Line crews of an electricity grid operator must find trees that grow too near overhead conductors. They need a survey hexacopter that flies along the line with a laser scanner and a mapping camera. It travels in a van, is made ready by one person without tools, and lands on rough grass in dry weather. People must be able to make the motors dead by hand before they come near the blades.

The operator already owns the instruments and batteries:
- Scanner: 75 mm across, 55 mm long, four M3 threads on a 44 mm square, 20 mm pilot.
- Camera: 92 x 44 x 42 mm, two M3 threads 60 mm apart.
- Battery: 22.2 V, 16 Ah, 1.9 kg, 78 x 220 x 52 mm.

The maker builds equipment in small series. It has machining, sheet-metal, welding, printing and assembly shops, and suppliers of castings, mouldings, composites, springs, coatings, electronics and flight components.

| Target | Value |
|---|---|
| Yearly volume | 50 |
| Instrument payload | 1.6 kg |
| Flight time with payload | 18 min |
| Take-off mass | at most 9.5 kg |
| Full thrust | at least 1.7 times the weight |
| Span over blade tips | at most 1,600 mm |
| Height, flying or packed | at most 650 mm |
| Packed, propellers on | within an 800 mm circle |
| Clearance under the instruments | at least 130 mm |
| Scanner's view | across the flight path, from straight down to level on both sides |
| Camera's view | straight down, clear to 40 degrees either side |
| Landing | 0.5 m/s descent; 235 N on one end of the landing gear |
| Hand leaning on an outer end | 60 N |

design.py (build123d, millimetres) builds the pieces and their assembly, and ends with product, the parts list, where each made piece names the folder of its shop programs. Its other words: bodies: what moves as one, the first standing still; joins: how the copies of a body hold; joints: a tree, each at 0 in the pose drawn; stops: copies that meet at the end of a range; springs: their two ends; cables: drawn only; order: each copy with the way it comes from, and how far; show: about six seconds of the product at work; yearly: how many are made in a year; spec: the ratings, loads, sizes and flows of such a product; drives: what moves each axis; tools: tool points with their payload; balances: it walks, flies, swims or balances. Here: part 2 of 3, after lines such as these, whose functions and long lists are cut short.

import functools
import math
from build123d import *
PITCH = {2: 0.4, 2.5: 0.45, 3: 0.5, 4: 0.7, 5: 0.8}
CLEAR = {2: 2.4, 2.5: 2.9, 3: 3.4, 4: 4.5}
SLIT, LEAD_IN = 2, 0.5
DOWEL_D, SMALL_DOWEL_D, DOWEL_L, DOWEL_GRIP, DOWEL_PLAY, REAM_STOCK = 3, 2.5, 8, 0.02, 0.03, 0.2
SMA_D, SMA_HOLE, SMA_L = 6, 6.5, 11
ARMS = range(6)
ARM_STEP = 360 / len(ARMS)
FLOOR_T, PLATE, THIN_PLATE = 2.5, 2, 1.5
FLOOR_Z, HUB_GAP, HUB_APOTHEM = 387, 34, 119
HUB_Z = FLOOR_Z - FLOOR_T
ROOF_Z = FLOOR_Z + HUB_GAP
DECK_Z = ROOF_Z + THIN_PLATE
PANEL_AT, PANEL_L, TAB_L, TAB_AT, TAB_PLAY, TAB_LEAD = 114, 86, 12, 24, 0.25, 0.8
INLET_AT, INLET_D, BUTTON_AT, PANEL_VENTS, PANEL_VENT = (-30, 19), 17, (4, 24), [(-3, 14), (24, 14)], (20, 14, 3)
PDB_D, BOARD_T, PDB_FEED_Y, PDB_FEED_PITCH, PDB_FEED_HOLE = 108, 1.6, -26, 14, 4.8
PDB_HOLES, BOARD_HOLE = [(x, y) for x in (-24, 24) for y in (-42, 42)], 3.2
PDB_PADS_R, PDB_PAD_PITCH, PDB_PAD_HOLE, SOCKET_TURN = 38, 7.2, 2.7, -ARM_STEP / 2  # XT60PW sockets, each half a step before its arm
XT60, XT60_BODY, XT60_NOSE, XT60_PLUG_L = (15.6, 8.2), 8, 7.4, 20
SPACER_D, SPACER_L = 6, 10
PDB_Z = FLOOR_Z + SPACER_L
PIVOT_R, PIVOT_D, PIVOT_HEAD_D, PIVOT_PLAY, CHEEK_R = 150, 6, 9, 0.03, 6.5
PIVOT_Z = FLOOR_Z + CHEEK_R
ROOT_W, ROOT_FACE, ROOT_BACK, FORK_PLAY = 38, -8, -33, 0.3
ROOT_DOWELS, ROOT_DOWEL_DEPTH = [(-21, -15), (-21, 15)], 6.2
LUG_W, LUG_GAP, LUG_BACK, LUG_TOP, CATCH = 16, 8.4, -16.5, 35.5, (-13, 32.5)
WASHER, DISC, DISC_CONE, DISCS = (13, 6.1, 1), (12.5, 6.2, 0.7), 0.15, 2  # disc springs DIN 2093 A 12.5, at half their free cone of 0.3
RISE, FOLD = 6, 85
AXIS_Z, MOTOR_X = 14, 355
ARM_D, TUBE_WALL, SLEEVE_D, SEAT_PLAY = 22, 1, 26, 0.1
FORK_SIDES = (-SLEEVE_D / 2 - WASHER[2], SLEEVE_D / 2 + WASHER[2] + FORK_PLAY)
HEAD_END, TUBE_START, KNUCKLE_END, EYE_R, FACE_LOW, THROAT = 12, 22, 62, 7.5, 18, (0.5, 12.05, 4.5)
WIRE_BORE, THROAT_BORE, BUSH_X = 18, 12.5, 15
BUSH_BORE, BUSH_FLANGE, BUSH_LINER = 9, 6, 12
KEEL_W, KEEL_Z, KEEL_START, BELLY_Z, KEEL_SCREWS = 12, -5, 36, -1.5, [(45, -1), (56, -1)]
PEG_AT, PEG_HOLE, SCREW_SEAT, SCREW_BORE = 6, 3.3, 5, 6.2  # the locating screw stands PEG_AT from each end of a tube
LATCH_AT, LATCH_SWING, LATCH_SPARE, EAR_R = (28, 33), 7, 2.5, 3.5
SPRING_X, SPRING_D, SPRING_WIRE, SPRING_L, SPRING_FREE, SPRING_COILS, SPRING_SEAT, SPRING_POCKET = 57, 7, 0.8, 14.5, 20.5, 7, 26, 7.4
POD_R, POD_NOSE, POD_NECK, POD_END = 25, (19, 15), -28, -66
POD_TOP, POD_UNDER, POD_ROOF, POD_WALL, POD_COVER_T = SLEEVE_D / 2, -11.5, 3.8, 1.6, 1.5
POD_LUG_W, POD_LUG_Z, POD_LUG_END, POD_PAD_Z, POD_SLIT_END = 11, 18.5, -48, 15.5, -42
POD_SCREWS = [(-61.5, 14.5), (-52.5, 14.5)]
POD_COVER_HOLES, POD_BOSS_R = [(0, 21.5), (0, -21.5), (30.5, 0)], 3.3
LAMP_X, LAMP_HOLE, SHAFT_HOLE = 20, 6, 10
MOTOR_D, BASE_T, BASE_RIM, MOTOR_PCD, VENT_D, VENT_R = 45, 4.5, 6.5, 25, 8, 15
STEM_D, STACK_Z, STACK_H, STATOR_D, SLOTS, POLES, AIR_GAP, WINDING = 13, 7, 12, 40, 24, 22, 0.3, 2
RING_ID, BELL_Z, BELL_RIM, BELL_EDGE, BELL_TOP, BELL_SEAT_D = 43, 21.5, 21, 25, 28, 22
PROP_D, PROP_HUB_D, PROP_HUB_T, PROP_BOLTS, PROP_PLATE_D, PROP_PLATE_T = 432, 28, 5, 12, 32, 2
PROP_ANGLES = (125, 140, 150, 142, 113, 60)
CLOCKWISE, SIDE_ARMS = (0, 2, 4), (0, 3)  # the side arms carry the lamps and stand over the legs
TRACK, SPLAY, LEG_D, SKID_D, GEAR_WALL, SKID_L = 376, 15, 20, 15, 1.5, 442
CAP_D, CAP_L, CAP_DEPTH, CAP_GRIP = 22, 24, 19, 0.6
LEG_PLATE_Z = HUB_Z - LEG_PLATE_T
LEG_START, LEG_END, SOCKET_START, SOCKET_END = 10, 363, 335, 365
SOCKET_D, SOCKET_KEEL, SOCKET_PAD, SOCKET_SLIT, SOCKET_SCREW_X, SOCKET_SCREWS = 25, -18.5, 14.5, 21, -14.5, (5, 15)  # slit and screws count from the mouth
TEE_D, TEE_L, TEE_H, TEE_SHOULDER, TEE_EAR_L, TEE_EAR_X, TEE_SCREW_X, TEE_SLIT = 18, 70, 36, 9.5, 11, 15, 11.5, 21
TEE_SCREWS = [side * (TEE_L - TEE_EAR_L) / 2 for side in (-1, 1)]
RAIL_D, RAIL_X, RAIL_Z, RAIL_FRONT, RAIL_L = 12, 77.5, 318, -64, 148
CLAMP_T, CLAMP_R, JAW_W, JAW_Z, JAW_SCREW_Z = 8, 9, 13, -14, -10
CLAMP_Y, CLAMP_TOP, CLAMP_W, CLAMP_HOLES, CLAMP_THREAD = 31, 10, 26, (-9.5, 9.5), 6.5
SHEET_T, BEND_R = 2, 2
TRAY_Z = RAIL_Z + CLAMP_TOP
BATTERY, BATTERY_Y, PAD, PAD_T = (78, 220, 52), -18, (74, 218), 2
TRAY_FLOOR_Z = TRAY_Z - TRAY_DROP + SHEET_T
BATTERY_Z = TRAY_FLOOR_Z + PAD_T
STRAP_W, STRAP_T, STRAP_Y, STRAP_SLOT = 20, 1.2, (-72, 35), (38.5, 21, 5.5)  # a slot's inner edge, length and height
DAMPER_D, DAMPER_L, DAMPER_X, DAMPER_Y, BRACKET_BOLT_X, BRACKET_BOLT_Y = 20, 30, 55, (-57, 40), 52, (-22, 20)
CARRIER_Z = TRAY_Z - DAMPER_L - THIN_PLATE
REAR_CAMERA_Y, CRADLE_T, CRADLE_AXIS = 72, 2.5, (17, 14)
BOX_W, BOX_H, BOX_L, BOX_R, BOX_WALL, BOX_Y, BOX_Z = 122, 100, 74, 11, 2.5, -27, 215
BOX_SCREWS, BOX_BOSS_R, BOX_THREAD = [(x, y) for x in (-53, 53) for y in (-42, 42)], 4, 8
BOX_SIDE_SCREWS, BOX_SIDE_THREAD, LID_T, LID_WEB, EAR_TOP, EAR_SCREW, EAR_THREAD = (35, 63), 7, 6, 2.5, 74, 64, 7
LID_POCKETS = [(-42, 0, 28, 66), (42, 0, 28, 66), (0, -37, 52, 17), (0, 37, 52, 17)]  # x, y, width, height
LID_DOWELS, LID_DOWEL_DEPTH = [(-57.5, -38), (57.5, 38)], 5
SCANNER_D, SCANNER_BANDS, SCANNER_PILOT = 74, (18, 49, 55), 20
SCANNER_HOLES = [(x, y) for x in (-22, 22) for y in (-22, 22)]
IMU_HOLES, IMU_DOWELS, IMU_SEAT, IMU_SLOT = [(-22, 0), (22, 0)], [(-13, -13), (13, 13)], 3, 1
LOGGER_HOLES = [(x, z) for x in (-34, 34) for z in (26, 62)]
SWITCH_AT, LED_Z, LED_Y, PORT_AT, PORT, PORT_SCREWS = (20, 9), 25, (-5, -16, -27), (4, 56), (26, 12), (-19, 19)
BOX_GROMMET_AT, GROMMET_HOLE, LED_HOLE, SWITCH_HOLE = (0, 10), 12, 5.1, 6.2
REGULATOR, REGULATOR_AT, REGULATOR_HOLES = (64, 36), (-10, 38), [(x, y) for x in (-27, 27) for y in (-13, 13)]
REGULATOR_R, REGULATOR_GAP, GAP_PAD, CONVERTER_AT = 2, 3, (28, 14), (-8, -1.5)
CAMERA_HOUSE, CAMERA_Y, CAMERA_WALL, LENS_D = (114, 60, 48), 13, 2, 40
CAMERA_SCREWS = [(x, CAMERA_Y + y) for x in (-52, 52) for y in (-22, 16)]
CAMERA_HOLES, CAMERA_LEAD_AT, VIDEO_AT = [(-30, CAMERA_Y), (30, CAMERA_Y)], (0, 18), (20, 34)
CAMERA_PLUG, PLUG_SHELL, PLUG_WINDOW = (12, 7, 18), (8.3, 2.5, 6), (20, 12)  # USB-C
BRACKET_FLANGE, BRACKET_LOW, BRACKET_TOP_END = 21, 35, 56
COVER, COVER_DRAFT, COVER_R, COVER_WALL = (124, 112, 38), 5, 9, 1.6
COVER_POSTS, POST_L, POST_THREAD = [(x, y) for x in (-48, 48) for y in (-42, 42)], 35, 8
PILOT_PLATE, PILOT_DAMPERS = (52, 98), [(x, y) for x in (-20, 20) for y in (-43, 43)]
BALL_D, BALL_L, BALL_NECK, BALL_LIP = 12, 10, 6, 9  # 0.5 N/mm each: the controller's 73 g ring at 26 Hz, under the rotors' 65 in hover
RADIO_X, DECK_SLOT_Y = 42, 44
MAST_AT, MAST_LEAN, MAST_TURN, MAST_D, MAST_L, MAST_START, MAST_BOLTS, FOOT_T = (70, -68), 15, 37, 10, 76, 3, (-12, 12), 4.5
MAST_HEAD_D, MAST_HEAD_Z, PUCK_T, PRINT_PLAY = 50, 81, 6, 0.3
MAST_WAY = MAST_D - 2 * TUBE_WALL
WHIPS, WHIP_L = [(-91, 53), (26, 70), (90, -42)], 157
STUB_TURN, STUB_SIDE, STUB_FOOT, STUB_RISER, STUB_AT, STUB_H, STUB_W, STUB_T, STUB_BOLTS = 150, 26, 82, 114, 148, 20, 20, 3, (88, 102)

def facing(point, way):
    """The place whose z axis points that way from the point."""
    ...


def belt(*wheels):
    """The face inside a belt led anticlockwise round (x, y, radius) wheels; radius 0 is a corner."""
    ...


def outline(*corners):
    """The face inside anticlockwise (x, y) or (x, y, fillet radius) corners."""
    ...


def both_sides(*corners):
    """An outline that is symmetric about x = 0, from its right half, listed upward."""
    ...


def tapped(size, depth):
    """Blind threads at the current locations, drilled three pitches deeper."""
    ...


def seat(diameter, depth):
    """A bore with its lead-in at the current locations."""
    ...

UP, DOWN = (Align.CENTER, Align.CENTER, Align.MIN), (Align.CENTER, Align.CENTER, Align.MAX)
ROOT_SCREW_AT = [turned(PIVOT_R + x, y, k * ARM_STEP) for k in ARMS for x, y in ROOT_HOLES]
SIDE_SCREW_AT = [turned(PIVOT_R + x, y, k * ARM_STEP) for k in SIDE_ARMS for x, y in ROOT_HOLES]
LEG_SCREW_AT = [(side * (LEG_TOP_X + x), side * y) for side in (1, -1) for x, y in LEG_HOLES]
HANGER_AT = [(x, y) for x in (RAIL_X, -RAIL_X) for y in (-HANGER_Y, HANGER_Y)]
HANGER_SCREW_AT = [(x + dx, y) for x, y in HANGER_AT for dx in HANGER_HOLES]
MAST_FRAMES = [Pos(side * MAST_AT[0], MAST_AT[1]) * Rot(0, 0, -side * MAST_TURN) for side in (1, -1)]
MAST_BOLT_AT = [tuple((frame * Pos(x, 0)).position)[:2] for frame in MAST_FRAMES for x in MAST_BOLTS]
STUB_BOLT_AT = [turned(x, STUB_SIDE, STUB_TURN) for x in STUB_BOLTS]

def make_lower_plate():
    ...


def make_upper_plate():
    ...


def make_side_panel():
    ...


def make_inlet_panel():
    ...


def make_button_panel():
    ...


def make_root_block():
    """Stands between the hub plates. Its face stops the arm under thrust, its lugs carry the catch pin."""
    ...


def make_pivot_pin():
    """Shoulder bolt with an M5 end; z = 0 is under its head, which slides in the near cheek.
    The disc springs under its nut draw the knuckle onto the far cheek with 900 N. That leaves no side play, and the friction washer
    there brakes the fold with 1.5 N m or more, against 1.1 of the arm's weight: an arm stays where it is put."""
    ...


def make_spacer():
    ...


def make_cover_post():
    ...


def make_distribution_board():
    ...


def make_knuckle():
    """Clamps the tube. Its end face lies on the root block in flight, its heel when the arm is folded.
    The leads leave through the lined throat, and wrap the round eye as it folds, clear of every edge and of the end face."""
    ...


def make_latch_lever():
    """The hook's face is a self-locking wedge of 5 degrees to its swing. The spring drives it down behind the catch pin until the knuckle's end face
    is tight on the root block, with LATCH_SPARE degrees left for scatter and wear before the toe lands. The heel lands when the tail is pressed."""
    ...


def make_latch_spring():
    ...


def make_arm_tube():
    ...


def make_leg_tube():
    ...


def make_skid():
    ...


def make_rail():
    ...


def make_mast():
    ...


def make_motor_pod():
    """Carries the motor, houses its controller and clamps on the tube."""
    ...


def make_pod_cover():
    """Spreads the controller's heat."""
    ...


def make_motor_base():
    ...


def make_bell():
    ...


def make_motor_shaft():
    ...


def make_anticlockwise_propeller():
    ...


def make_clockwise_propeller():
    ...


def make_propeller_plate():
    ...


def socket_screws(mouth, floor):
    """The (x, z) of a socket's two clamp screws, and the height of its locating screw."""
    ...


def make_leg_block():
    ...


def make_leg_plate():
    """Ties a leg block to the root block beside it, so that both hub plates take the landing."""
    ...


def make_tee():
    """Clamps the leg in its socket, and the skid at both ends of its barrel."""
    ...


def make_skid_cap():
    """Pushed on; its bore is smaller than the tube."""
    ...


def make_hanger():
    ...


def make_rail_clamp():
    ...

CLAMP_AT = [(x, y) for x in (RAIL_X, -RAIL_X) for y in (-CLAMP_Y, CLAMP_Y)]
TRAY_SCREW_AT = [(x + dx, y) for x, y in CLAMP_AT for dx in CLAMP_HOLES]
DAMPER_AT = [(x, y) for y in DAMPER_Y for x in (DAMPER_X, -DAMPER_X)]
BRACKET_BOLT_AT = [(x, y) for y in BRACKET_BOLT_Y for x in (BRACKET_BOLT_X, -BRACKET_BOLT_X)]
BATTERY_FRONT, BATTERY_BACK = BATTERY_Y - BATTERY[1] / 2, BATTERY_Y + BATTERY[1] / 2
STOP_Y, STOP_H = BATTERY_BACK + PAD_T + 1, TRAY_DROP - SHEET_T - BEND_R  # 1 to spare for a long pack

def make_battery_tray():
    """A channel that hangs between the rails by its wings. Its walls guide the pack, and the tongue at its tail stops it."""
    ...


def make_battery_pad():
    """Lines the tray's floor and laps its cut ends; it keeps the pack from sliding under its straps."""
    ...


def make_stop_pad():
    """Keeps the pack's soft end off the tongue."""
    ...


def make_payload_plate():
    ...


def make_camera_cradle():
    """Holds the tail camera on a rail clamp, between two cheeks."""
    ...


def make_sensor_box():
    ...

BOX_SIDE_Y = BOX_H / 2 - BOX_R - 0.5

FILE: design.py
def make_box_lid():
    """Carries the scanner on its front and the inertial unit on its back; its ears hang in the brackets. Dowels keep it, the inertial unit and the camera in line."""
    w, h = BOX_W / 2, BOX_H / 2
    with BuildPart() as lid:
        with BuildSketch():
            add(both_sides((w, -h, BOX_R), (w, EAR_TOP, 3), (w - 9, EAR_TOP, 5), (20, h, 12)))
        extrude(amount=-LID_T)
        with BuildSketch():
            for x, y, wide, high in LID_POCKETS:
                with Locations((x, y)):
                    RectangleRounded(wide, high, 6)
        extrude(amount=LID_WEB - LID_T, mode=Mode.SUBTRACT)
        with Locations(*BOX_SCREWS, *SCANNER_HOLES):
            Hole(CLEAR[3] / 2)
        with Locations(IMU_HOLES):
            Hole(3 / 2)
        with Locations(LID_DOWELS):
            seat(SMALL_DOWEL_D + DOWEL_PLAY, LID_T)
        with Locations(IMU_DOWELS):
            seat(SMALL_DOWEL_D - DOWEL_GRIP, LID_T)
        with Locations(facing((0, 0, -LID_T), (0, 0, -1))):
            seat(SCANNER_PILOT, LID_T)
        with Locations([facing((side * w, EAR_SCREW, -LID_T / 2), (side, 0, 0)) for side in (1, -1)]):
            tapped(3, EAR_THREAD)
    return lid.part


BRACKET_TOP = CARRIER_Z - BOX_Z
BRACKET_ENDS = (-LID_T - 2, BOX_L)
BRACKET_SIDE_HOLES = [(EAR_SCREW, -LID_T / 2), *((BOX_SIDE_Y, z) for z in BOX_SIDE_SCREWS)]
BRACKET_TOP_HOLES = [y - BOX_Y for y in BRACKET_BOLT_Y]
BRACKET_WEB = [(BRACKET_TOP - 10, BRACKET_TOP_END, 4), (BRACKET_LOW + 12, BRACKET_ENDS[1], 4), (BRACKET_LOW - 2, BRACKET_ENDS[1], 4), (BRACKET_LOW - 2, 26, 6), (BRACKET_LOW + 22, BRACKET_ENDS[0], 4)]


def box_bracket(side):
    """An angle that hangs one side of the box under the payload plate."""
    inside = BOX_W / 2
    with BuildPart() as bracket:
        with BuildSketch(Plane.XY.offset(BRACKET_ENDS[0])):
            add(outline((inside, 0), (inside + SHEET_T, 0), (inside + SHEET_T, BRACKET_TOP, BEND_R + SHEET_T), (inside - BRACKET_FLANGE, BRACKET_TOP),
                        (inside - BRACKET_FLANGE, BRACKET_TOP - SHEET_T), (inside, BRACKET_TOP - SHEET_T, BEND_R)))
        extrude(amount=BRACKET_ENDS[1] - BRACKET_ENDS[0])
        with BuildSketch(Plane.YZ):
            add(outline((BRACKET_TOP + 1, BRACKET_ENDS[0]), (BRACKET_TOP + 1, BRACKET_TOP_END), *BRACKET_WEB))
        extrude(amount=BOX_W, mode=Mode.INTERSECT)
        with Locations([Plane.YZ * Pos(y, z) for y, z in BRACKET_SIDE_HOLES]):
            Hole(CLEAR[3] / 2)
        with Locations([Plane.XZ * Pos(BRACKET_BOLT_X, z) for z in BRACKET_TOP_HOLES]):
            Hole(CLEAR[4] / 2)
        if side < 0:
            mirror(about=Plane.YZ, mode=Mode.REPLACE)
    return bracket.part


def make_right_box_bracket():
    return box_bracket(1)


def make_left_box_bracket():
    return box_bracket(-1)


def make_camera_housing():
    """Open toward the sensor box; the lens looks down through its floor."""
    w, h, depth = CAMERA_HOUSE
    with BuildPart() as house:
        with BuildSketch():
            with Locations((0, CAMERA_Y)):
                RectangleRounded(w, h, 6)
        extrude(amount=depth)
        fillet(house.edges().group_by(Axis.Z)[-1], 2.5)
        with BuildSketch():
            with Locations((0, CAMERA_Y)):
                RectangleRounded(w - 2 * CAMERA_WALL, h - 2 * CAMERA_WALL, 4)
            with Locations(CAMERA_SCREWS):
                Circle(4.5, mode=Mode.SUBTRACT)
        extrude(amount=depth - CAMERA_WALL, mode=Mode.SUBTRACT)
        with BuildSketch(Plane.XZ.offset(h / 2 - CAMERA_Y)):
            SlotCenterToCenter(2 * LENS_Z, LENS_D + 1, rotation=90)
        extrude(amount=-CAMERA_WALL, mode=Mode.SUBTRACT)
        with Locations(CAMERA_SCREWS):
            Hole(4 / 2, 8)  # heat-set inserts
        with Locations(CAMERA_HOLES):
            Hole(CLEAR[3] / 2)
        with BuildSketch(Plane.YZ.offset(w / 2)):  # the video plug goes in from outside
            with Locations(VIDEO_AT):
                SlotOverall(*PLUG_WINDOW, rotation=90)
        extrude(amount=-CAMERA_WALL, mode=Mode.SUBTRACT)
    return house.part


LENS_Z = CAMERA_HOUSE[2] / 2


def make_regulator_board():
    with BuildPart() as board:
        with BuildSketch():
            RectangleRounded(*REGULATOR, REGULATOR_R)
        extrude(amount=BOARD_T)
        with Locations(REGULATOR_HOLES):
            Hole(BOARD_HOLE / 2)
    return board.part


# ---- Avionics deck

def make_cover():
    w, length, h = COVER
    with BuildPart() as cover:
        with BuildSketch():
            RectangleRounded(w, length, COVER_R)
        extrude(amount=h, taper=COVER_DRAFT)
        fillet(cover.edges().group_by(Axis.Z)[-1], 2.5)
        with BuildSketch():
            RectangleRounded(w - 2 * COVER_WALL, length - 2 * COVER_WALL, COVER_R - COVER_WALL)
        extrude(amount=h - COVER_WALL, taper=COVER_DRAFT, mode=Mode.SUBTRACT)
        with Locations([(x, y, POST_L) for x, y in COVER_POSTS]):
            Cylinder(4.5, h - POST_L - 1, align=UP)  # pads on the posts
            Hole(CLEAR[3] / 2)
    return cover.part


def make_controller_plate():
    with BuildPart() as plate:
        with BuildSketch():
            w, length = PILOT_PLATE
            add(both_sides((12, -length / 2 + 12, 3), (14, -length / 2, 2), (w / 2, -length / 2, 4), (w / 2, length / 2, 4), (14, length / 2, 2), (12, length / 2 - 12, 3)))
        extrude(amount=PLATE)
        with Locations(PILOT_DAMPERS):
            Hole(BALL_NECK / 2)
    return plate.part


MAST_AXIS = Rot(MAST_LEAN, 0, 0)
MAST_HEAD_Y = -MAST_HEAD_Z * math.tan(math.radians(MAST_LEAN))


def make_mast_foot():
    with BuildPart() as foot:
        with BuildSketch():
            add(belt((MAST_BOLTS[0], 0, 4.5), (0, 0, 9), (MAST_BOLTS[1], 0, 4.5), (0, 0, 9)))
        extrude(amount=FOOT_T)
        with Locations(MAST_AXIS * Pos(0, 0, 2)):
            Cone(7.5, 6.5, 16, align=UP)
        with Locations(MAST_AXIS * Pos(0, 0, 18)):
            seat(MAST_D + PRINT_PLAY, 18 - MAST_START)
        Hole(MAST_WAY / 2, 5)
        with Locations([(x, 0) for x in MAST_BOLTS]):
            Hole(CLEAR[3] / 2)
    return foot.part


def make_mast_head():
    """A level dish on the leaning mast; its origin is the mast's foot."""
    top = MAST_START + MAST_L
    with BuildPart() as head:
        with Locations((0, MAST_HEAD_Y, MAST_HEAD_Z)):
            Cone(MAST_HEAD_D / 2 - 4, MAST_HEAD_D / 2, 2.5, align=DOWN)
            with Locations((0, 0.8, -2.5)):
                Cone(7, 12, 5, align=DOWN)
        with Locations(MAST_AXIS * Pos(0, 0, top)):
            Cone(6.3, 7.5, 14, align=DOWN)
            Cylinder((MAST_D + PRINT_PLAY) / 2, 15, align=DOWN, mode=Mode.SUBTRACT)
            Hole(MAST_WAY / 2, 10)
    return head.part


STUB_END = STUB_AT + 14


def make_antenna_bracket():
    """A Z of sheet that holds the survey antenna out between two arms."""
    with BuildPart() as bracket:
        with BuildSketch(Plane.XZ):
            add(outline((STUB_FOOT, 0), (STUB_RISER + STUB_T, 0, 2 * STUB_T), (STUB_RISER + STUB_T, STUB_H - STUB_T, STUB_T), (STUB_END, STUB_H - STUB_T),
                        (STUB_END, STUB_H), (STUB_RISER, STUB_H, 2 * STUB_T), (STUB_RISER, STUB_T, STUB_T), (STUB_FOOT, STUB_T)))
        extrude(amount=STUB_W / 2, both=True)
        with Locations([(x, 0) for x in STUB_BOLTS]):
            Hole(CLEAR[3] / 2)
        with Locations((STUB_AT, 0)):
            Hole(SMA_HOLE / 2)
    return bracket.part


# ---- Standard parts

@functools.cache
def cap_screw(d, length):  # ISO 4762
    head, key = {2: (3.8, 1.5), 2.5: (4.5, 2), 3: (5.5, 2.5), 4: (7, 3)}[d]
    with BuildPart() as screw:
        Cylinder(head / 2, d, align=UP)
        Cylinder(d / 2, length, align=DOWN)
        with BuildSketch(Plane.XY.offset(d)):
            RegularPolygon(key / 2, 6, major_radius=False)
        extrude(amount=-0.55 * d, mode=Mode.SUBTRACT)
    return screw.part


@functools.cache
def button_screw(d, length):  # ISO 7380
    head, high, key = {2.5: (4.7, 1.4, 1.5), 3: (5.7, 1.65, 2), 4: (7.6, 2.2, 2.5)}[d]
    with BuildPart() as screw:
        with BuildSketch(Plane.XZ):
            add(outline((0, -length), (d / 2, -length), (d / 2, 0), (head / 2, 0), (head / 2, 0.15 * high), (0.36 * head, 0.75 * high), (0.62 * key, high), (0, high)))
        revolve()
        with BuildSketch(Plane.XY.offset(high)):
            RegularPolygon(key / 2, 6, major_radius=False)
        extrude(amount=-0.6 * high, mode=Mode.SUBTRACT)
    return screw.part


@functools.cache
def nut(d):  # ISO 10511; M6 is the thin nut ISO 4035
    flats, high, collar = {3: (5.5, 2.4, 4), 4: (7, 3.2, 5), 5: (8, 4.7, 6.2), 6: (10, 3, 3)}[d]
    with BuildPart() as part:
        with BuildSketch():
            RegularPolygon(flats / 2, 6, major_radius=False)
        extrude(amount=high)
        Cylinder(0.47 * flats, collar, align=UP)
        Hole(d / 2)
    return part.part


@functools.cache
def ring(outside, inside, length):
    with BuildPart() as part:
        Cylinder(outside / 2, length, align=UP)
        if inside:
            Hole(inside / 2)
    return part.part


@functools.cache
def dowel(d, length):  # ISO 2338
    with BuildPart() as pin:
        Cylinder(d / 2, length, align=UP)
        chamfer(pin.edges().filter_by(GeomType.CIRCLE), d / 10)
    return pin.part


def make_disc_spring():  # DIN 2093, as fitted
    outside, inside, t = DISC
    with BuildPart() as disc:
        with BuildSketch(Plane.XZ):
            add(outline((inside / 2, DISC_CONE), (outside / 2, 0), (outside / 2, t), (inside / 2, DISC_CONE + t)))
        revolve()
    return disc.part


def make_pivot_washer():
    """Bonded to the knuckle; its bevel leads it into the fork."""
    outside, inside, t = WASHER
    with BuildPart() as washer:
        Cylinder(outside / 2, t, align=UP)
        chamfer(washer.edges().group_by(Axis.Z)[-1], LEAD_IN)
        Hole(inside / 2)
    return washer.part


def make_insert():
    with BuildPart() as insert:
        Cylinder(2, 6, align=DOWN)
        Hole(3 / 2)
    return insert.part


def make_led():
    with BuildPart() as led:
        with BuildSketch(Plane.XZ):
            add(outline((0, 0), (2.9, 0), (2.9, 1), (2.5, 1), (2.5, 8.6, 2.3), (0, 8.6)))
        revolve()
        Box(3, 0.5, 4, align=DOWN)
    return led.part


# ---- Bought units

def make_stator():
    with BuildPart() as stator:
        with BuildSketch(Plane.XY.offset(STACK_Z)):
            Circle(STATOR_D / 2)
            Circle(STATOR_D / 2 - 1, mode=Mode.SUBTRACT)
            with PolarLocations(STATOR_D / 2, SLOTS, 180 / SLOTS):
                Rectangle(4, 1.2, mode=Mode.SUBTRACT)
            Circle(11)
        extrude(amount=STACK_H)
        with BuildSketch(Plane.XY.offset(STACK_Z - WINDING)):
            with PolarLocations(0, SLOTS):
                Polygon((10.6, -1.15), (STATOR_D / 2 - 0.8, -1.85), (STATOR_D / 2 - 0.8, 1.85), (10.6, 1.15), align=None)
        extrude(amount=STACK_H + 2 * WINDING)
        Hole(STEM_D / 2)
    return stator.part


def make_magnet_ring():
    with BuildPart() as rotor:
        with BuildSketch(Plane.XY.offset(STACK_Z)):
            Circle(MOTOR_D / 2)
            Circle(RING_ID / 2, mode=Mode.SUBTRACT)
        extrude(amount=BELL_RIM - STACK_Z)
        with BuildSketch(Plane.XY.offset(STACK_Z)):
            with PolarLocations(STATOR_D / 2 + AIR_GAP + 0.65, POLES):
                Rectangle(1.3, 4.8)
        extrude(amount=STACK_H)
    return rotor.part


def case(size, radius=2, holes=(), hole_d=3):
    """A unit in a plain case that stands on z = 0, with tapped holes (place, way, depth)."""
    with BuildPart() as unit:
        with BuildSketch():
            RectangleRounded(*size[:2], radius)
        extrude(amount=size[2])
        for at, way, depth in holes:
            with Locations(facing(at, way)):
                Hole(hole_d / 2, depth)
    return unit.part


def threads(holes, d=3):
    return [{"male": False, "d": d, "pitch": PITCH[d], "from": list(at), "to": [a - w * depth for a, w in zip(at, way)]} for at, way, depth in holes]


ESC, ESC_X, BULLETS, BULLET_X, BULLET_Z = (30, 20, 8), 0, (-5, 0, 5), 4, 7.8
FLIGHT_CONTROLLER, TELEMETRY, RECEIVER, DATA_RADIO = (44, 72, 16), (24, 50, 11), (22, 44, 10), (70, 60, 11)
DATA_RADIO_Y = -84
LOGGER, LOGGER_Z = (80, 48, 18), 44
LOGGER_THREADS = [((x, z - LOGGER_Z, 0), (0, 0, -1), 6) for x, z in LOGGER_HOLES]
DATA_SOCKET = (46, 12, 14)
DATA_SOCKET_THREADS = [((x, 0, 0), (0, 0, -1), 7) for x in PORT_SCREWS]
CAMERA = (92, 44, 42)
CAMERA_GAP = CAMERA_HOUSE[2] - CAMERA_WALL - CAMERA[2]
CAMERA_THREADS = [((x, 0, CAMERA[2]), (0, 0, 1), 6) for x, _ in CAMERA_HOLES]
TAIL_CAMERA_THREADS = [((side * 11, 0, 0), (side, 0, 0), 5) for side in (1, -1)]
SCANNER_THREADS = [((x, y, 0), (0, 0, -1), 8) for x, y in SCANNER_HOLES]
DAMPER_THREADS = [((0, 0, 0), (0, 0, -1), 8), ((0, 0, DAMPER_L), (0, 0, 1), 8)]
BUSH_THREAD = [{"male": True, "d": SMA_D, "pitch": 0.75, "from": [0, 0, 4], "to": [0, 0, -1]}]
SMA_THREAD = [{"male": True, "d": SMA_D, "pitch": 0.75, "from": [0, 0, 0], "to": [0, 0, -SMA_L]}]


def panel_switch(wall, toggle):
    """z = 0 is the wall's outer face, on which its nut sits."""
    with BuildPart() as switch:
        with Locations((0, 0, -wall)):
            Box(12, 8, 10, align=DOWN)
            Cylinder(SMA_D / 2, wall + 4, align=UP)
        with Locations([(x, 0, -wall - 10) for x in (-3, 3)]):
            Box(2, 0.8, 4, align=DOWN)
        if toggle:
            Cone(1.3, 2, 16, align=UP)
        else:
            Cylinder(2.2, 7, align=UP)
    return switch.part


def make_speed_controller():
    with BuildPart() as esc:
        Box(*ESC[:2], ESC[2] - 3, align=UP)
        with Locations([(x, y, ESC[2] - 3) for x in (0, 9) for y in BULLETS]):
            Box(6, 4.5, 1, align=UP)
        with Locations((-10, 0, ESC[2] - 3)):
            Cylinder(2.5, 16, rotation=(90, 0, 0))
        with Locations([facing((BULLET_X, y, BULLET_Z), (-1, 0, 0)) for y in BULLETS]):  # sockets for the motor's 2 mm bullet plugs
            Cylinder(1.9, 10, align=DOWN)
            Hole(1, 7)
    return esc.part


def make_flight_controller():
    with BuildPart() as unit:
        with BuildSketch():
            RectangleRounded(*FLIGHT_CONTROLLER[:2], 4)
        extrude(amount=FLIGHT_CONTROLLER[2])
        chamfer(unit.edges().group_by(Axis.Z)[-1], 1.5)
        with Locations([(x, y * FLIGHT_CONTROLLER[1] / 2, 5) for x in (-12, 0, 12) for y in (1, -1)]):
            Box(9, 6, 4.5, mode=Mode.SUBTRACT)
    return unit.part


def make_payload_damper():
    r, end = DAMPER_D / 2, DAMPER_L / 5
    with BuildPart() as bobbin:
        with BuildSketch(Plane.XZ):
            add(outline((0, 0), (r, 0, 1.5), (r, end), (0.85 * r, DAMPER_L / 2, DAMPER_L / 2), (r, DAMPER_L - end), (r, DAMPER_L, 1.5), (0, DAMPER_L)))
        revolve()
        for at, way, depth in DAMPER_THREADS:
            with Locations(facing(at, way)):
                Hole(4 / 2, depth)
    return bobbin.part


def make_controller_damper():
    """A hollow ball, buttoned into the deck below and the controller's plate above."""
    ball, neck, lip, bore, low, high = BALL_D / 2, BALL_NECK / 2, BALL_LIP / 2, 2, -THIN_PLATE, BALL_L + PLATE
    with BuildPart() as damper:
        with BuildSketch(Plane.XZ):
            add(outline((bore, low - 1.5), (lip, low - 1.5, 1), (lip, low), (neck, low), (neck, 0), (lip, 0), (ball + 0.3, BALL_L / 2, 5), (lip, BALL_L), (neck, BALL_L),
                        (neck, high), (lip, high), (lip, high + 1.5, 1), (bore, high + 1.5), (bore, BALL_L - 1), (lip - 0.8, BALL_L - 1), (ball - 0.8, BALL_L / 2, 4), (lip - 0.8, 1), (bore, 1)))
        revolve()
    return damper.part


def grommet(hole, wall, bore, lip=2):
    """z = 0 is the wall's outer face."""
    with BuildPart() as part:
        with BuildSketch(Plane.XZ):
            r = hole / 2
            add(outline((bore / 2, -wall - lip), (r + 1.5, -wall - lip, 1), (r + 1.5, -wall), (r, -wall), (r, 0), (r + 1.5, 0), (r + 1.5, lip, 1), (bore / 2, lip)))
        revolve()
    return part.part


def make_cable_bush():
    """Its flange is pressed into the knuckle, and its liner runs through the throat. z = 0 is under the flange."""
    bore, liner, flange = BUSH_BORE / 2, THROAT_BORE / 2, WIRE_BORE / 2 + 0.25
    with BuildPart() as bush:
        with BuildSketch(Plane.XZ):
            add(outline((bore, -BUSH_LINER, 1.2), (liner, -BUSH_LINER), (liner, 0), (flange, 0), (flange, BUSH_FLANGE), (bore, BUSH_FLANGE, 1.2)))
        revolve()
    return bush.part


def make_battery():
    w, length, h = BATTERY
    with BuildPart() as pack:
        Box(w, length, h, align=UP)
        fillet(pack.edges(), 4)
    return pack.part


def make_strap():
    w, _, h = BATTERY
    low = -PAD_T - SHEET_T
    with BuildPart() as strap:
        with BuildSketch(Plane.XZ):
            add(both_sides((w / 2 + STRAP_T, low - STRAP_T, 1.4), (w / 2 + STRAP_T, h + STRAP_T, 4 + STRAP_T)))
            add(both_sides((w / 2, low, 0.2), (w / 2, h, 4)), mode=Mode.SUBTRACT)
        extrude(amount=STRAP_W / 2, both=True)
    return strap.part


PLUG_L, PLUG_POLES, BOOT_L, FEED_D = 36, (-5, 5), 22, 5.6


def make_battery_plug():
    """Both halves, mated; the leads leave along z."""
    with BuildPart() as plug:
        with BuildSketch():
            add(outline((-11, -5.5, 1), (11, -5.5, 4), (11, 5.5, 4), (-11, 5.5, 1)))
        extrude(amount=PLUG_L / 2, both=True)
        with BuildSketch([Plane.XY.offset(z) for z in (-13, -9, -0.5, 8, 12)]):
            Rectangle(30, 20)
            add(outline((-10.4, -4.9, 1), (10.4, -4.9, 3.5), (10.4, 4.9, 3.5), (-10.4, 4.9, 1)), mode=Mode.SUBTRACT)
        extrude(amount=1, mode=Mode.SUBTRACT)
    return plug.part


def make_plug_boot():
    """The black sleeves on the aircraft's half of the battery plug."""
    with BuildPart() as boot:
        with BuildSketch():
            with Locations([(x, 0) for x in PLUG_POLES]):
                Circle(FEED_D / 2 + 1)
            Rectangle(PLUG_POLES[1] - PLUG_POLES[0], 2)
        extrude(amount=BOOT_L)
        with Locations([(x, 0) for x in PLUG_POLES]):
            Hole(FEED_D / 2)
    return boot.part


def xt60_section(inset=0):
    """Two bevelled corners key it."""
    w, low, high, bevel = XT60[0] / 2 - inset, inset, XT60[1] - inset, 2.5
    return outline((-w, low), (w - bevel, low), (w, low + bevel), (w, high - bevel), (w - bevel, high), (-w, high))


def make_arm_socket():  # XT60PW-F; x runs outward from its pins
    with BuildPart() as socket:
        with BuildSketch(Plane.YZ.offset(-2)):
            add(xt60_section())
        extrude(amount=XT60_BODY + 2)
        with BuildSketch(Plane.YZ.offset(XT60_BODY)):
            add(xt60_section(1))
        extrude(amount=XT60_NOSE)
        with Locations([(0, side * PDB_PAD_PITCH / 2) for side in (1, -1)]):
            Cylinder(PDB_PAD_HOLE / 2 - 0.05, BOARD_T + 1, align=DOWN)
    return socket.part


def make_arm_plug():  # XT60-M with its cap; its sprung contacts are drawn as a grip on the socket's nose
    with BuildPart() as plug:
        with BuildSketch(Plane.YZ):
            add(xt60_section())
        extrude(amount=XT60_PLUG_L)
        with BuildSketch(Plane.YZ):
            add(xt60_section(1.015))
        extrude(amount=XT60_NOSE + 0.2, mode=Mode.SUBTRACT)
    return plug.part


def make_socket():  # XT60
    with BuildPart() as socket:
        with BuildSketch(Plane.XZ):
            add(outline((-8, 0), (8, 0, 2.5), (8, 8, 2.5), (-8, 8)))
        extrude(amount=10, both=True)
        with Locations([Plane.XZ.offset(10) * Pos(x, 4) for x in (-3.6, 3.6)]):
            Hole(1.75, 7)
    return socket.part


def make_data_socket():
    with BuildPart() as socket:
        with BuildSketch():
            SlotOverall(*DATA_SOCKET[:2])
        extrude(amount=DATA_SOCKET[2])
        with BuildSketch():
            SlotOverall(*PLUG_SHELL[:2])
        extrude(amount=PLUG_SHELL[2], mode=Mode.SUBTRACT)
        for at, way, depth in DATA_SOCKET_THREADS:
            with Locations(facing(at, way)):
                Hole(3 / 2, depth)
    return socket.part


def make_camera_plug():
    """z = 0 is the camera's face. Its sprung shell is drawn a little larger than the socket"""
    with BuildPart() as plug:
        with BuildSketch():
            SlotOverall(*CAMERA_PLUG[:2])
        extrude(amount=CAMERA_PLUG[2])
        with BuildSketch():
            SlotOverall(PLUG_SHELL[0] + 0.03, PLUG_SHELL[1] + 0.03)
        extrude(amount=0.2 - PLUG_SHELL[2])
    return plug.part


def make_lamp():
    with BuildPart() as lamp:
        with BuildSketch(Plane.XZ):
            add(outline((0, -4), (LAMP_HOLE / 2 - 0.1, -4), (LAMP_HOLE / 2 - 0.1, 0), (7.5, 0), (7.5, 7, 5.5), (0, 7)))
        revolve()
    return lamp.part


def make_whip():
    with BuildPart() as whip:
        with BuildSketch(Plane.XZ):
            add(outline((0, -SMA_L), (SMA_D / 2, -SMA_L), (SMA_D / 2, 0), (5, 0), (5, 14), (4.5, 15), (4.2, 100), (2, 122), (1.6, WHIP_L, 1.2), (0, WHIP_L)))
        revolve()
    return whip.part


def make_survey_antenna():
    with BuildPart() as antenna:
        with BuildSketch(Plane.XZ):
            add(outline((0, -SMA_L), (SMA_D / 2, -SMA_L), (SMA_D / 2, 0), (15, 0), (15, 3), (14.5, 3.5), (13.8, 35, 2.5), (0, 35)))
        revolve()
    return antenna.part


def make_satellite_antenna():
    with BuildPart() as antenna:
        Cylinder(MAST_HEAD_D / 2, PUCK_T, align=UP)
        fillet(antenna.edges().group_by(Axis.Z)[-1], 4)
    return antenna.part


def make_scanner_base():
    """z runs forward from the lid."""
    r, (base, window, _) = SCANNER_D / 2, SCANNER_BANDS
    with BuildPart() as part:
        with BuildSketch(Plane.XZ):
            add(outline((0, -2), (SCANNER_PILOT / 2 - 0.02, -2), (SCANNER_PILOT / 2 - 0.02, 0), (r + 0.5, 0, 1), (r + 0.5, base, 1),
                        (26, base), (26, 5), (6, 5), (6, 9), (4, 9), (4, window - 4), (0, window - 4)))
        revolve()
        with Locations(facing((0, r - 1, base / 2), (0, 1, 0))):
            Cylinder(4.5, 24, align=UP)  # the lead's plug
        for at, way, depth in SCANNER_THREADS:
            with Locations(facing(at, way)):
                Hole(3 / 2, depth)
    return part.part


def make_scanner_head():
    """Motor, boards, and the lenses of emitters and receivers."""
    base, window, _ = SCANNER_BANDS
    middle = (base + window) / 2
    with BuildPart() as head:
        with Locations((0, 0, 9)):
            Cylinder(22, base - 8, align=UP)
        with Locations((0, 0, base + 1), (0, 0, window - 3)):
            Cylinder(30, 1.6, align=UP)
        with Locations((-4, 0, middle)):
            Box(30, 44, window - base - 4)
        with Locations([facing((10, y, middle), (1, 0, 0)) for y in (-11, 11)]):
            Cylinder(10, 14, align=UP)
        Hole(4.03)
    return head.part


def make_scanner_cap():
    _, window, top = SCANNER_BANDS
    with BuildPart() as cap:
        Cylinder(SCANNER_D / 2 - 1, top - window, align=UP)
        fillet(cap.edges().group_by(Axis.Z)[-1], 1.5)
    return cap.part


def make_inertial_unit():
    """One dowel locates it by a hole, the other clocks it by a slot that points at the hole."""
    hole, slot = IMU_DOWELS
    with BuildPart() as unit:
        Box(34, 34, 16, align=UP)
        Box(52, 14, 2, align=UP)
        with Locations(IMU_HOLES):
            Hole(CLEAR[3] / 2)
        with BuildSketch():
            with Locations(hole):
                Circle((SMALL_DOWEL_D + DOWEL_PLAY) / 2)
            with Locations(slot):
                SlotCenterToCenter(IMU_SLOT, SMALL_DOWEL_D + DOWEL_PLAY, rotation=45)
        extrude(amount=IMU_SEAT, mode=Mode.SUBTRACT)
        chamfer(unit.edges(Select.LAST).group_by(Axis.Z)[0], LEAD_IN)
    return unit.part


CAMERA_SOCKETS = [Plane((CAMERA_LEAD_AT[0], CAMERA_LEAD_AT[1] - CAMERA_Y, 0), (1, 0, 0), (0, 0, -1)),
                  Plane((CAMERA[0] / 2, VIDEO_AT[0] - CAMERA_Y, VIDEO_AT[1] - CAMERA_GAP), (0, 0, 1), (1, 0, 0))]


def make_camera():
    with BuildPart() as camera:
        with BuildSketch():
            RectangleRounded(*CAMERA[:2], 4)
        extrude(amount=CAMERA[2])
        with Locations(facing((0, -CAMERA[1] / 2, LENS_Z - 4), (0, -1, 0))):
            Cylinder(LENS_D / 2 - 1, 24, align=UP)
            with Locations((0, 0, 24)):
                Hole(14, 2)
        with BuildSketch(CAMERA_SOCKETS):
            SlotOverall(*PLUG_SHELL[:2])
        extrude(amount=-PLUG_SHELL[2], mode=Mode.SUBTRACT)
        for at, way, depth in CAMERA_THREADS:
            with Locations(facing(at, way)):
                Hole(3 / 2, depth)
    return camera.part


def make_tail_camera():
    with BuildPart() as camera:
        Box(22, 18, 20)
        fillet(camera.edges().filter_by(Axis.Y), 2)
        with Locations(facing((0, 9, 0), (0, 1, 0))):
            Cylinder(7, 9, align=UP)
        for at, way, depth in TAIL_CAMERA_THREADS:
            with Locations(facing(at, way)):
                Hole(2 / 2, depth)
    return camera.part


def make_rail_plug():
    with BuildPart() as plug:
        Cylinder(RAIL_D / 2, 1.5, align=UP)
        chamfer(plug.edges().group_by(Axis.Z)[-1], 0.6)
        Cylinder(RAIL_D / 2 - TUBE_WALL + 0.03, 8, align=DOWN)  # its ribs are drawn as they lie in the tube
    return plug.part


def make_port_cap():
    with BuildPart() as cap:
        with BuildSketch():
            SlotOverall(PORT[0] + 4, PORT[1] + 4)
        extrude(amount=1.5)
        with BuildSketch():
            SlotOverall(PORT[0] + 0.2, PORT[1] + 0.2)
        extrude(amount=-BOX_WALL)
    return cap.part


# ---- Places

OVER, UNDER = Location(), Rot(180, 0, 0)
ROOTS = [Rot(0, 0, k * ARM_STEP) * Pos(PIVOT_R, 0, PIVOT_Z) for k in ARMS]
KNUCKLES = [root * Rot(0, -RISE, 0) for root in ROOTS]
PODS = [arm * Pos(MOTOR_X, 0, AXIS_Z) for arm in KNUCKLES]
MOTORS = [pod * Pos(0, 0, POD_TOP) for pod in PODS]
ROTORS = [motor * Rot(0, 0, angle) for motor, angle in zip(MOTORS, PROP_ANGLES)]
PANELS = [Rot(0, 0, (k + 0.5) * ARM_STEP) * Plane.YZ.offset(PANEL_AT - PLATE / 2).location * Pos(0, FLOOR_Z) for k in ARMS]
BUTTON_PANEL, INLET_PANEL = PANELS[3], PANELS[4]
LEGS = [Rot(0, 0, turn) * Pos(TRACK / 2, 0, CAP_D / 2) * Rot(0, -SPLAY, 0) for turn in (0, 180)]
MASTS = [Pos(0, 0, DECK_Z) * frame for frame in MAST_FRAMES]
STUB = Rot(0, 0, STUB_TURN) * Pos(0, STUB_SIDE, DECK_Z)
BOX = Plane(origin=(0, BOX_Y, BOX_Z), x_dir=(-1, 0, 0), z_dir=(0, 1, 0)).location
SCANNER = Plane.XZ.offset(LID_T - BOX_Y).location * Pos(0, BOX_Z)
REGULATOR_FLOOR = Pos(REGULATOR_AT[0], BOX_Y + REGULATOR_AT[1], BOX_Z - BOX_H / 2 + BOX_WALL)
BUTTON = BUTTON_PANEL * Pos(*BUTTON_AT, PLATE)
SWITCH = Pos(SWITCH_AT[0], BOX_Y + SWITCH_AT[1], BOX_Z - BOX_H / 2) * UNDER
ACCESSORY = Pos(-102, 33, HUB_Z) * Rot(0, 0, 270) * Rot(0, 180, 0)
CRADLE = Pos(-RAIL_X, REAR_CAMERA_Y, TRAY_Z)
PLUG = Pos(36, -158, 329) * Rot(0, 0, -37) * Rot(0, 24, 0) * Rot(0, 0, 65)
PILOT_Z, PDB_TOP = DECK_Z + BALL_L, PDB_Z + BOARD_T
SOCKETS = [Rot(0, 0, k * ARM_STEP + SOCKET_TURN) * Pos(PDB_PADS_R, 0, PDB_TOP) for k in ARMS]
REGULATOR_TOP = REGULATOR_FLOOR * Pos(0, 0, REGULATOR_GAP + BOARD_T)
CAMERA_PLACE = BOX * Pos(0, CAMERA_Y, BOX_L + CAMERA_GAP)
CAMERA_PLUGS = [CAMERA_PLACE * socket.location for socket in CAMERA_SOCKETS]
PORT_PLACE = BOX * Plane.YZ.offset(BOX_W / 2).location * Pos(*PORT_AT)


def on_rail(x, y):
    """A clamp on a rail, with the head of its screw outboard."""
    return Pos(x, y, RAIL_Z) * Rot(0, 0, 0 if x > 0 else 180) * Rot(90, 0, 0)


def level(points, z, way=OVER):
    return [Pos(x, y, z) * way for x, y in points]


def on(frames, *places):
    return [frame * place for frame in frames for place in places]


HANGERS = [on_rail(x, y) for x, y in HANGER_AT]
CLAMPS = [on_rail(x, y) for x, y in (*CLAMP_AT, (-RAIL_X, REAR_CAMERA_Y))]

TO_X, TO_Y, FROM_X, FROM_Y = Rot(0, 90, 0), Rot(-90, 0, 0), Rot(0, -90, 0), Rot(90, 0, 0)
(TOP_CLAMP, TOP_PEG), (FOOT_CLAMP, FOOT_PEG) = socket_screws(SOCKET_START, LEG_END), socket_screws(TEE_H, LEG_START)
DISC_FACES = [-ROOT_W / 2 - n * DISC[2] for n in range(DISCS)]
NUT_WASHER_Y = DISC_FACES[-1] - DISC[2] - DISC_CONE


def copies(shape, places):
    return [place * shape for place in places]


if __name__ == "__main__":
    assembly = Compound(children=[
        Pos(0, 0, HUB_Z) * make_lower_plate(),  # Lower plate-1
        Pos(0, 0, ROOF_Z) * make_upper_plate(),  # Upper plate-1
        *copies(make_side_panel(), [PANELS[k] for k in (0, 1, 2, 5)]),  # Side panel
        INLET_PANEL * make_inlet_panel(),  # Inlet panel-1
        BUTTON_PANEL * make_button_panel(),  # Button panel-1
        INLET_PANEL * Pos(*INLET_AT, PLATE) * grommet(INLET_D, PLATE, 13, 3),  # Inlet grommet-1
        BUTTON * panel_switch(PLATE, False),  # Safety button-1
        *copies(nut(6), [BUTTON, SWITCH]),  # Switch nut
        *copies(make_root_block(), ROOTS),  # Root block
        *copies(button_screw(3, 8), level([at for at in ROOT_SCREW_AT if at not in SIDE_SCREW_AT], HUB_Z, UNDER) + level(ROOT_SCREW_AT, DECK_Z)),  # Root screw
        *copies(dowel(DOWEL_D, DOWEL_L), on(ROOTS, *level(ROOT_DOWELS, ROOT_DOWEL_DEPTH - CHEEK_R, UNDER))),  # Root dowel
        *copies(dowel(DOWEL_D, LUG_W), on(ROOTS, Pos(CATCH[0], -LUG_W / 2, CATCH[1]) * TO_Y)),  # Catch pin
        *copies(make_pivot_pin(), on(ROOTS, Pos(0, -FORK_SIDES[0], 0) * TO_Y)),  # Pivot pin
        *copies(make_disc_spring(), on(ROOTS, *(Pos(0, y, 0) * FROM_Y for y in DISC_FACES))),  # Disc spring
        *copies(ring(10, 5.3, 1), on(ROOTS, Pos(0, NUT_WASHER_Y, 0) * FROM_Y)),  # Nut washer
        *copies(nut(5), on(ROOTS, Pos(0, NUT_WASHER_Y - 1, 0) * FROM_Y)),  # Pivot nut
        Pos(0, 0, PDB_Z) * make_distribution_board(),  # Distribution board-1
        *copies(make_arm_socket(), SOCKETS),  # Arm socket
        *copies(make_arm_plug(), on(SOCKETS, Pos(XT60_BODY, 0))),  # Arm plug
        *copies(make_spacer(), level(PDB_HOLES, FLOOR_Z)),  # Spacer
        *copies(button_screw(3, 6), level(PDB_HOLES, HUB_Z, UNDER)),  # Spacer screw
        *copies(button_screw(3, 6), level(PDB_HOLES, PDB_Z + BOARD_T)),  # Board screw
        ACCESSORY * make_socket(),  # Accessory socket-1

        *copies(make_knuckle(), KNUCKLES),  # Knuckle
        *copies(make_pivot_washer(), on(KNUCKLES, Pos(0, -SLEEVE_D / 2, 0) * FROM_Y)),  # Friction washer
        *copies(make_pivot_washer(), on(KNUCKLES, Pos(0, SLEEVE_D / 2, 0) * TO_Y)),  # Thrust washer
        *copies(make_cable_bush(), on(KNUCKLES, Pos(BUSH_X, 0, AXIS_Z) * TO_X)),  # Cable bush
        *copies(make_latch_lever(), KNUCKLES),  # Latch lever
        *copies(dowel(DOWEL_D, LUG_W), on(KNUCKLES, Pos(LATCH_AT[0], -LUG_W / 2, LATCH_AT[1]) * TO_Y)),  # Latch pin
        *copies(make_latch_spring(), on(KNUCKLES, Pos(SPRING_X, 0, SPRING_SEAT))),  # Latch spring
        *copies(cap_screw(3, 12), on(KNUCKLES, *(Pos(x, SCREW_SEAT, z) * TO_Y for x, z in KEEL_SCREWS))),  # Knuckle screw
        *copies(make_arm_tube(), on(KNUCKLES, Pos(TUBE_START, 0, AXIS_Z) * TO_X)),  # Arm tube
        *copies(button_screw(3, 6), on(KNUCKLES, Pos(TUBE_START + PEG_AT, 0, BELLY_Z) * UNDER) + on(PODS, Pos(POD_NECK - PEG_AT, 0, POD_PAD_Z))),  # Locating screw
        *copies(make_motor_pod(), PODS),  # Motor pod
        *copies(cap_screw(3, 12), on(PODS, *(Pos(x, SCREW_SEAT, z) * TO_Y for x, z in POD_SCREWS))),  # Pod screw
        *copies(make_pod_cover(), on(PODS, Pos(0, 0, POD_UNDER - POD_COVER_T))),  # Pod cover
        *copies(button_screw(2.5, 6), on(PODS, *level(POD_COVER_HOLES, POD_UNDER - POD_COVER_T, UNDER))),  # Pod cover screw
        *copies(make_speed_controller(), on(PODS, Pos(ESC_X, 0, POD_UNDER))),  # Speed controller
        *copies(make_lamp(), on([PODS[k] for k in SIDE_ARMS], Pos(LAMP_X, 0, POD_UNDER - POD_COVER_T) * UNDER)),  # Lamp

        *copies(make_motor_base(), MOTORS),  # Motor base
        *copies(button_screw(3, 8), on(MOTORS, *(Rot(0, 0, 45 + 90 * k) * Pos(MOTOR_PCD / 2, 0, -POD_ROOF) * UNDER for k in range(4)))),  # Motor screw
        *copies(ring(VENT_D + 0.3, 6.2, POD_ROOF + BASE_T), on(MOTORS, Pos(VENT_R, 0, -POD_ROOF))),  # Lead sleeve
        *copies(make_stator(), MOTORS),  # Stator
        *copies(make_motor_shaft(), ROTORS),  # Motor shaft
        *copies(make_bell(), ROTORS),  # Bell
        *copies(make_magnet_ring(), ROTORS),  # Magnet ring
        *copies(make_clockwise_propeller(), on(ROTORS[0::2], Pos(0, 0, BELL_TOP))),  # Clockwise propeller
        *copies(make_anticlockwise_propeller(), on(ROTORS[1::2], Pos(0, 0, BELL_TOP))),  # Anticlockwise propeller
        *copies(make_propeller_plate(), on(ROTORS, Pos(0, 0, BELL_TOP + PROP_HUB_T))),  # Propeller plate
        *copies(button_screw(3, 12), on(ROTORS, *level([(-PROP_BOLTS / 2, 0), (PROP_BOLTS / 2, 0)], BELL_TOP + PROP_HUB_T + PROP_PLATE_T))),  # Propeller screw

        *copies(make_leg_block(), LEGS),  # Leg block
        *copies(make_leg_plate(), [Rot(0, 0, k * ARM_STEP) * Pos(0, 0, LEG_PLATE_Z) for k in SIDE_ARMS]),  # Leg plate
        *copies(button_screw(3, 16), level(SIDE_SCREW_AT, LEG_PLATE_Z, UNDER) + level(LEG_SCREW_AT, FLOOR_Z)),  # Leg plate screw
        *copies(make_leg_tube(), on(LEGS, Pos(0, 0, LEG_START))),  # Leg tube
        *copies(make_tee(), LEGS),  # Tee
        *copies(make_skid(), on(LEGS, Pos(0, -SKID_L / 2, 0) * TO_Y)),  # Skid
        *copies(make_skid_cap(), on(LEGS, Pos(0, SKID_L / 2 - CAP_DEPTH, 0) * TO_Y, Pos(0, CAP_DEPTH - SKID_L / 2, 0) * FROM_Y)),  # Skid cap
        *copies(cap_screw(3, 12), on(LEGS, *(Pos(x, SCREW_SEAT, z) * TO_Y for x, z in TOP_CLAMP + FOOT_CLAMP))),  # Leg bolt
        *copies(cap_screw(3, 12), on(LEGS, *(Pos(TEE_SCREW_X, y, KEEL_W / 2) for y in TEE_SCREWS))),  # Skid bolt
        *copies(button_screw(3, 6), on(LEGS, *(Pos(SOCKET_PAD, 0, z) * TO_X for z in (TOP_PEG, FOOT_PEG)))),  # Leg locating screw

        *copies(make_hanger(), HANGERS),  # Hanger
        *copies(button_screw(3, 8), level(HANGER_SCREW_AT, FLOOR_Z)),  # Hanger screw
        *copies(make_rail(), [Pos(x, RAIL_FRONT, RAIL_Z) * TO_Y for x in (RAIL_X, -RAIL_X)]),  # Rail
        *copies(make_rail_plug(), on([Pos(x, RAIL_FRONT, RAIL_Z) for x in (RAIL_X, -RAIL_X)], FROM_Y, Pos(0, RAIL_L, 0) * TO_Y)),  # Rail plug
        *copies(make_rail_clamp(), CLAMPS),  # Rail clamp
        *copies(cap_screw(3, 12), on(HANGERS + CLAMPS, Pos(JAW_W / 2, JAW_SCREW_Z, 0) * TO_X)),  # Rail screw
        Pos(0, 0, TRAY_Z) * make_battery_tray(),  # Battery tray-1
        *copies(button_screw(3, 6), level(TRAY_SCREW_AT, TRAY_Z + SHEET_T)),  # Tray screw
        Pos(0, BATTERY_Y, TRAY_FLOOR_Z) * make_battery_pad(),  # Battery pad-1
        Pos(0, STOP_Y, TRAY_Z - STOP_H) * FROM_Y * make_stop_pad(),  # Stop pad-1
        Pos(0, BATTERY_Y, BATTERY_Z) * make_battery(),  # Battery-1
        Pos(0, BATTERY_FRONT, BATTERY_Z + 28) * FROM_Y * Rot(0, 0, 90) * make_socket(),  # Charging plug-1
        Pos(0, STRAP_Y[0], BATTERY_Z) * make_strap(),  # Front strap-1
        Pos(0, STRAP_Y[1], BATTERY_Z) * make_strap(),  # Rear strap-1
        PLUG * make_battery_plug(),  # Battery plug-1
        PLUG * Pos(0, 0, PLUG_L / 2) * make_plug_boot(),  # Plug boot-1
        CRADLE * make_camera_cradle(),  # Camera cradle-1
        *copies(button_screw(3, 8), on([CRADLE], *level([(x, 0) for x in CLAMP_HOLES], CRADLE_T))),  # Cradle screw
        CRADLE * Pos(0, *CRADLE_AXIS) * make_tail_camera(),  # Tail camera-1
        *copies(cap_screw(2, 6), on([CRADLE * Pos(0, *CRADLE_AXIS)], Pos(11 + CRADLE_T, 0, 0) * TO_X, Pos(-11 - CRADLE_T, 0, 0) * FROM_X)),  # Tail camera screw

        *copies(make_payload_damper(), level(DAMPER_AT, CARRIER_Z + THIN_PLATE)),  # Payload damper
        *copies(button_screw(4, 8), level(DAMPER_AT, TRAY_Z + SHEET_T) + level(DAMPER_AT, CARRIER_Z, UNDER)),  # Damper screw
        *copies(button_screw(4, 10), level(BRACKET_BOLT_AT, CARRIER_Z - SHEET_T, UNDER)),  # Bracket bolt
        *copies(nut(4), level(BRACKET_BOLT_AT, CARRIER_Z + THIN_PLATE)),  # Bracket nut
        Pos(0, 0, CARRIER_Z) * make_payload_plate(),  # Payload plate-1
        Pos(0, DATA_RADIO_Y, CARRIER_Z + THIN_PLATE) * case(DATA_RADIO),  # Data radio-1
        BOX * make_right_box_bracket(),  # Right box bracket-1
        BOX * make_left_box_bracket(),  # Left box bracket-1
        *copies(button_screw(3, 8), on([BOX], *(facing((side * (BOX_W / 2 + SHEET_T), y, z), (side, 0, 0)) for side in (1, -1) for y, z in BRACKET_SIDE_HOLES))),  # Box screw
        BOX * make_sensor_box(),  # Sensor box-1
        *copies(dowel(SMALL_DOWEL_D, DOWEL_L), on([BOX], *level(LID_DOWELS, LID_DOWEL_DEPTH, UNDER))),  # Lid dowel
        BOX * make_box_lid(),  # Box lid-1
        *copies(dowel(SMALL_DOWEL_D, DOWEL_L), on([BOX], *level(IMU_DOWELS, -LID_T))),  # Inertial unit dowel
        *copies(button_screw(3, 12), on([BOX], *level(BOX_SCREWS, -LID_T, UNDER))),  # Lid screw
        SCANNER * make_scanner_base(),  # Scanner base-1
        SCANNER * make_scanner_head(),  # Scanner head-1
        SCANNER * Pos(0, 0, SCANNER_BANDS[0]) * ring(SCANNER_D - 3, SCANNER_D - 7, SCANNER_BANDS[1] - SCANNER_BANDS[0]),  # Scanner window-1
        SCANNER * Pos(0, 0, SCANNER_BANDS[1]) * make_scanner_cap(),  # Scanner cap-1
        *copies(button_screw(3, 12), on([BOX], *level(SCANNER_HOLES, 0))),  # Scanner screw
        BOX * make_inertial_unit(),  # Inertial unit-1
        *copies(button_screw(3, 6), on([BOX], *level(IMU_HOLES, 2))),  # Inertial unit screw
        BOX * Pos(0, BOX_H / 2 - BOX_WALL, LOGGER_Z) * FROM_Y * case(LOGGER, holes=LOGGER_THREADS),  # Logger-1
        *copies(button_screw(3, 6), on([BOX], *(Pos(x, BOX_H / 2, z) * TO_Y for x, z in LOGGER_HOLES))),  # Logger screw
        PORT_PLACE * Pos(0, 0, -BOX_WALL) * UNDER * make_data_socket(),  # Data socket-1
        *copies(button_screw(3, 8), on([PORT_PLACE], *(Pos(x, 0) for x in PORT_SCREWS))),  # Data socket screw
        REGULATOR_FLOOR * Pos(0, 0, REGULATOR_GAP) * make_regulator_board(),  # Regulator board-1
        REGULATOR_FLOOR * Pos(0, CONVERTER_AT[1]) * case((*GAP_PAD, REGULATOR_GAP + 0.5), 1),  # Gap pad-1
        *copies(ring(SPACER_D, BOARD_HOLE, REGULATOR_GAP), on([REGULATOR_FLOOR], *level(REGULATOR_HOLES, 0))),  # Regulator spacer
        *copies(button_screw(3, 12), on([REGULATOR_FLOOR], *level(REGULATOR_HOLES, -BOX_WALL, UNDER))),  # Regulator screw
        *copies(nut(3), on([REGULATOR_TOP], *level(REGULATOR_HOLES, 0))),  # Regulator nut
        SWITCH * panel_switch(BOX_WALL, True),  # Payload switch-1
        *copies(make_led(), on([BOX], *(Pos(BOX_W / 2 - BOX_WALL - 1, y, LED_Z) * TO_X for y in LED_Y))),  # Status lamp
        PORT_PLACE * make_port_cap(),  # Port cap-1
        BOX * Pos(BOX_GROMMET_AT[0], BOX_H / 2, BOX_GROMMET_AT[1]) * TO_Y * grommet(GROMMET_HOLE, BOX_WALL, 9.5),  # Box grommet-1
        BOX * Pos(0, 0, BOX_L) * make_camera_housing(),  # Camera housing-1
        *copies(make_insert(), on([BOX], *level(CAMERA_SCREWS, BOX_L, UNDER))),  # Insert
        *copies(button_screw(3, 8), on([BOX], *level(CAMERA_SCREWS, BOX_L - BOX_WALL, UNDER))),  # Housing screw
        CAMERA_PLACE * make_camera(),  # Camera-1
        *copies(make_camera_plug(), CAMERA_PLUGS),  # Camera plug
        *copies(button_screw(3, 6), on([BOX], *level(CAMERA_HOLES, BOX_L + CAMERA_HOUSE[2]))),  # Camera screw

        Pos(0, 0, DECK_Z) * make_cover(),  # Cover-1
        *copies(make_cover_post(), level(COVER_POSTS, DECK_Z)),  # Cover post
        *copies(button_screw(3, 8), level(COVER_POSTS, ROOF_Z, UNDER) + level(COVER_POSTS, DECK_Z + COVER[2])),  # Cover screw
        *copies(make_controller_damper(), level(PILOT_DAMPERS, DECK_Z)),  # Controller damper
        Pos(0, 0, PILOT_Z) * make_controller_plate(),  # Controller plate-1
        Pos(0, 0, PILOT_Z + PLATE) * make_flight_controller(),  # Flight controller-1
        Pos(-RADIO_X, 0, DECK_Z) * case(TELEMETRY),  # Telemetry radio-1
        Pos(RADIO_X, 0, DECK_Z) * case(RECEIVER),  # Control receiver-1
        *copies(make_mast_foot(), MASTS),  # Mast foot
        *copies(make_mast(), on(MASTS, MAST_AXIS * Pos(0, 0, MAST_START))),  # Mast
        *copies(make_mast_head(), MASTS),  # Mast head
        *copies(make_satellite_antenna(), on(MASTS, Pos(0, MAST_HEAD_Y, MAST_HEAD_Z))),  # Satellite antenna
        *copies(button_screw(3, 12), level(MAST_BOLT_AT, DECK_Z + FOOT_T)),  # Mast bolt
        *copies(button_screw(3, 10), level(STUB_BOLT_AT, DECK_Z + STUB_T)),  # Deck bolt
        *copies(nut(3), level(MAST_BOLT_AT + STUB_BOLT_AT, ROOF_Z, UNDER)),  # Deck nut
        STUB * make_antenna_bracket(),  # Antenna bracket-1
        STUB * Pos(STUB_AT, 0, STUB_H) * make_survey_antenna(),  # Survey antenna-1
        *copies(make_whip(), level(WHIPS, DECK_Z)),  # Whip
        *copies(nut(6), level(WHIPS, ROOF_Z, Rot(0, 0, 60) * UNDER) + [STUB * Pos(STUB_AT, 0, STUB_H - STUB_T) * UNDER]),  # Antenna nut
    ])


# ---- The product

def made(folder, material, finish):
    return {"folder": folder, "material": material, "finish": finish}


def unit(name, finish, material, grams, **more):
    return {"bought": name, "finish": finish, "material": material, "grams": grams, **more}


def standard(name, *uses, finish="blackened steel"):
    return {use: {"bought": name, "finish": finish} for use in uses}


def carbon_tube(diameter, wall, length):
    grams = math.pi * (diameter - wall) * wall * length * 1.55 / 1000
    return unit(f"roll-wrapped carbon tube {diameter} x {diameter - 2 * wall:g}, cut to {length}", CARBON, "carbon fibre", round(grams, 1))


ALLOY, HARD_ALLOY, SHEET, LAMINATE, NYLON = "aluminium 6061-T6", "aluminium 7075-T6", "aluminium 5052-H32", "phenolic laminate", "PA12"
BLACK, CARBON, PLASTIC = "#1c1c20 anodised", "#2b2825 plastic", "#1e1e22 plastic"
MOTOR = "brushless outrunner motor 4012, balanced, 24 slots, 22 poles, 360 rpm/V, 17 A, 30 A peak"
LIDAR = "spinning 16-channel LiDAR with its own motor, 24 V 16 W"
PACK = "lithium polymer battery 6S 22.2 V 16 Ah 15C with protection, thermistor and charging plug"
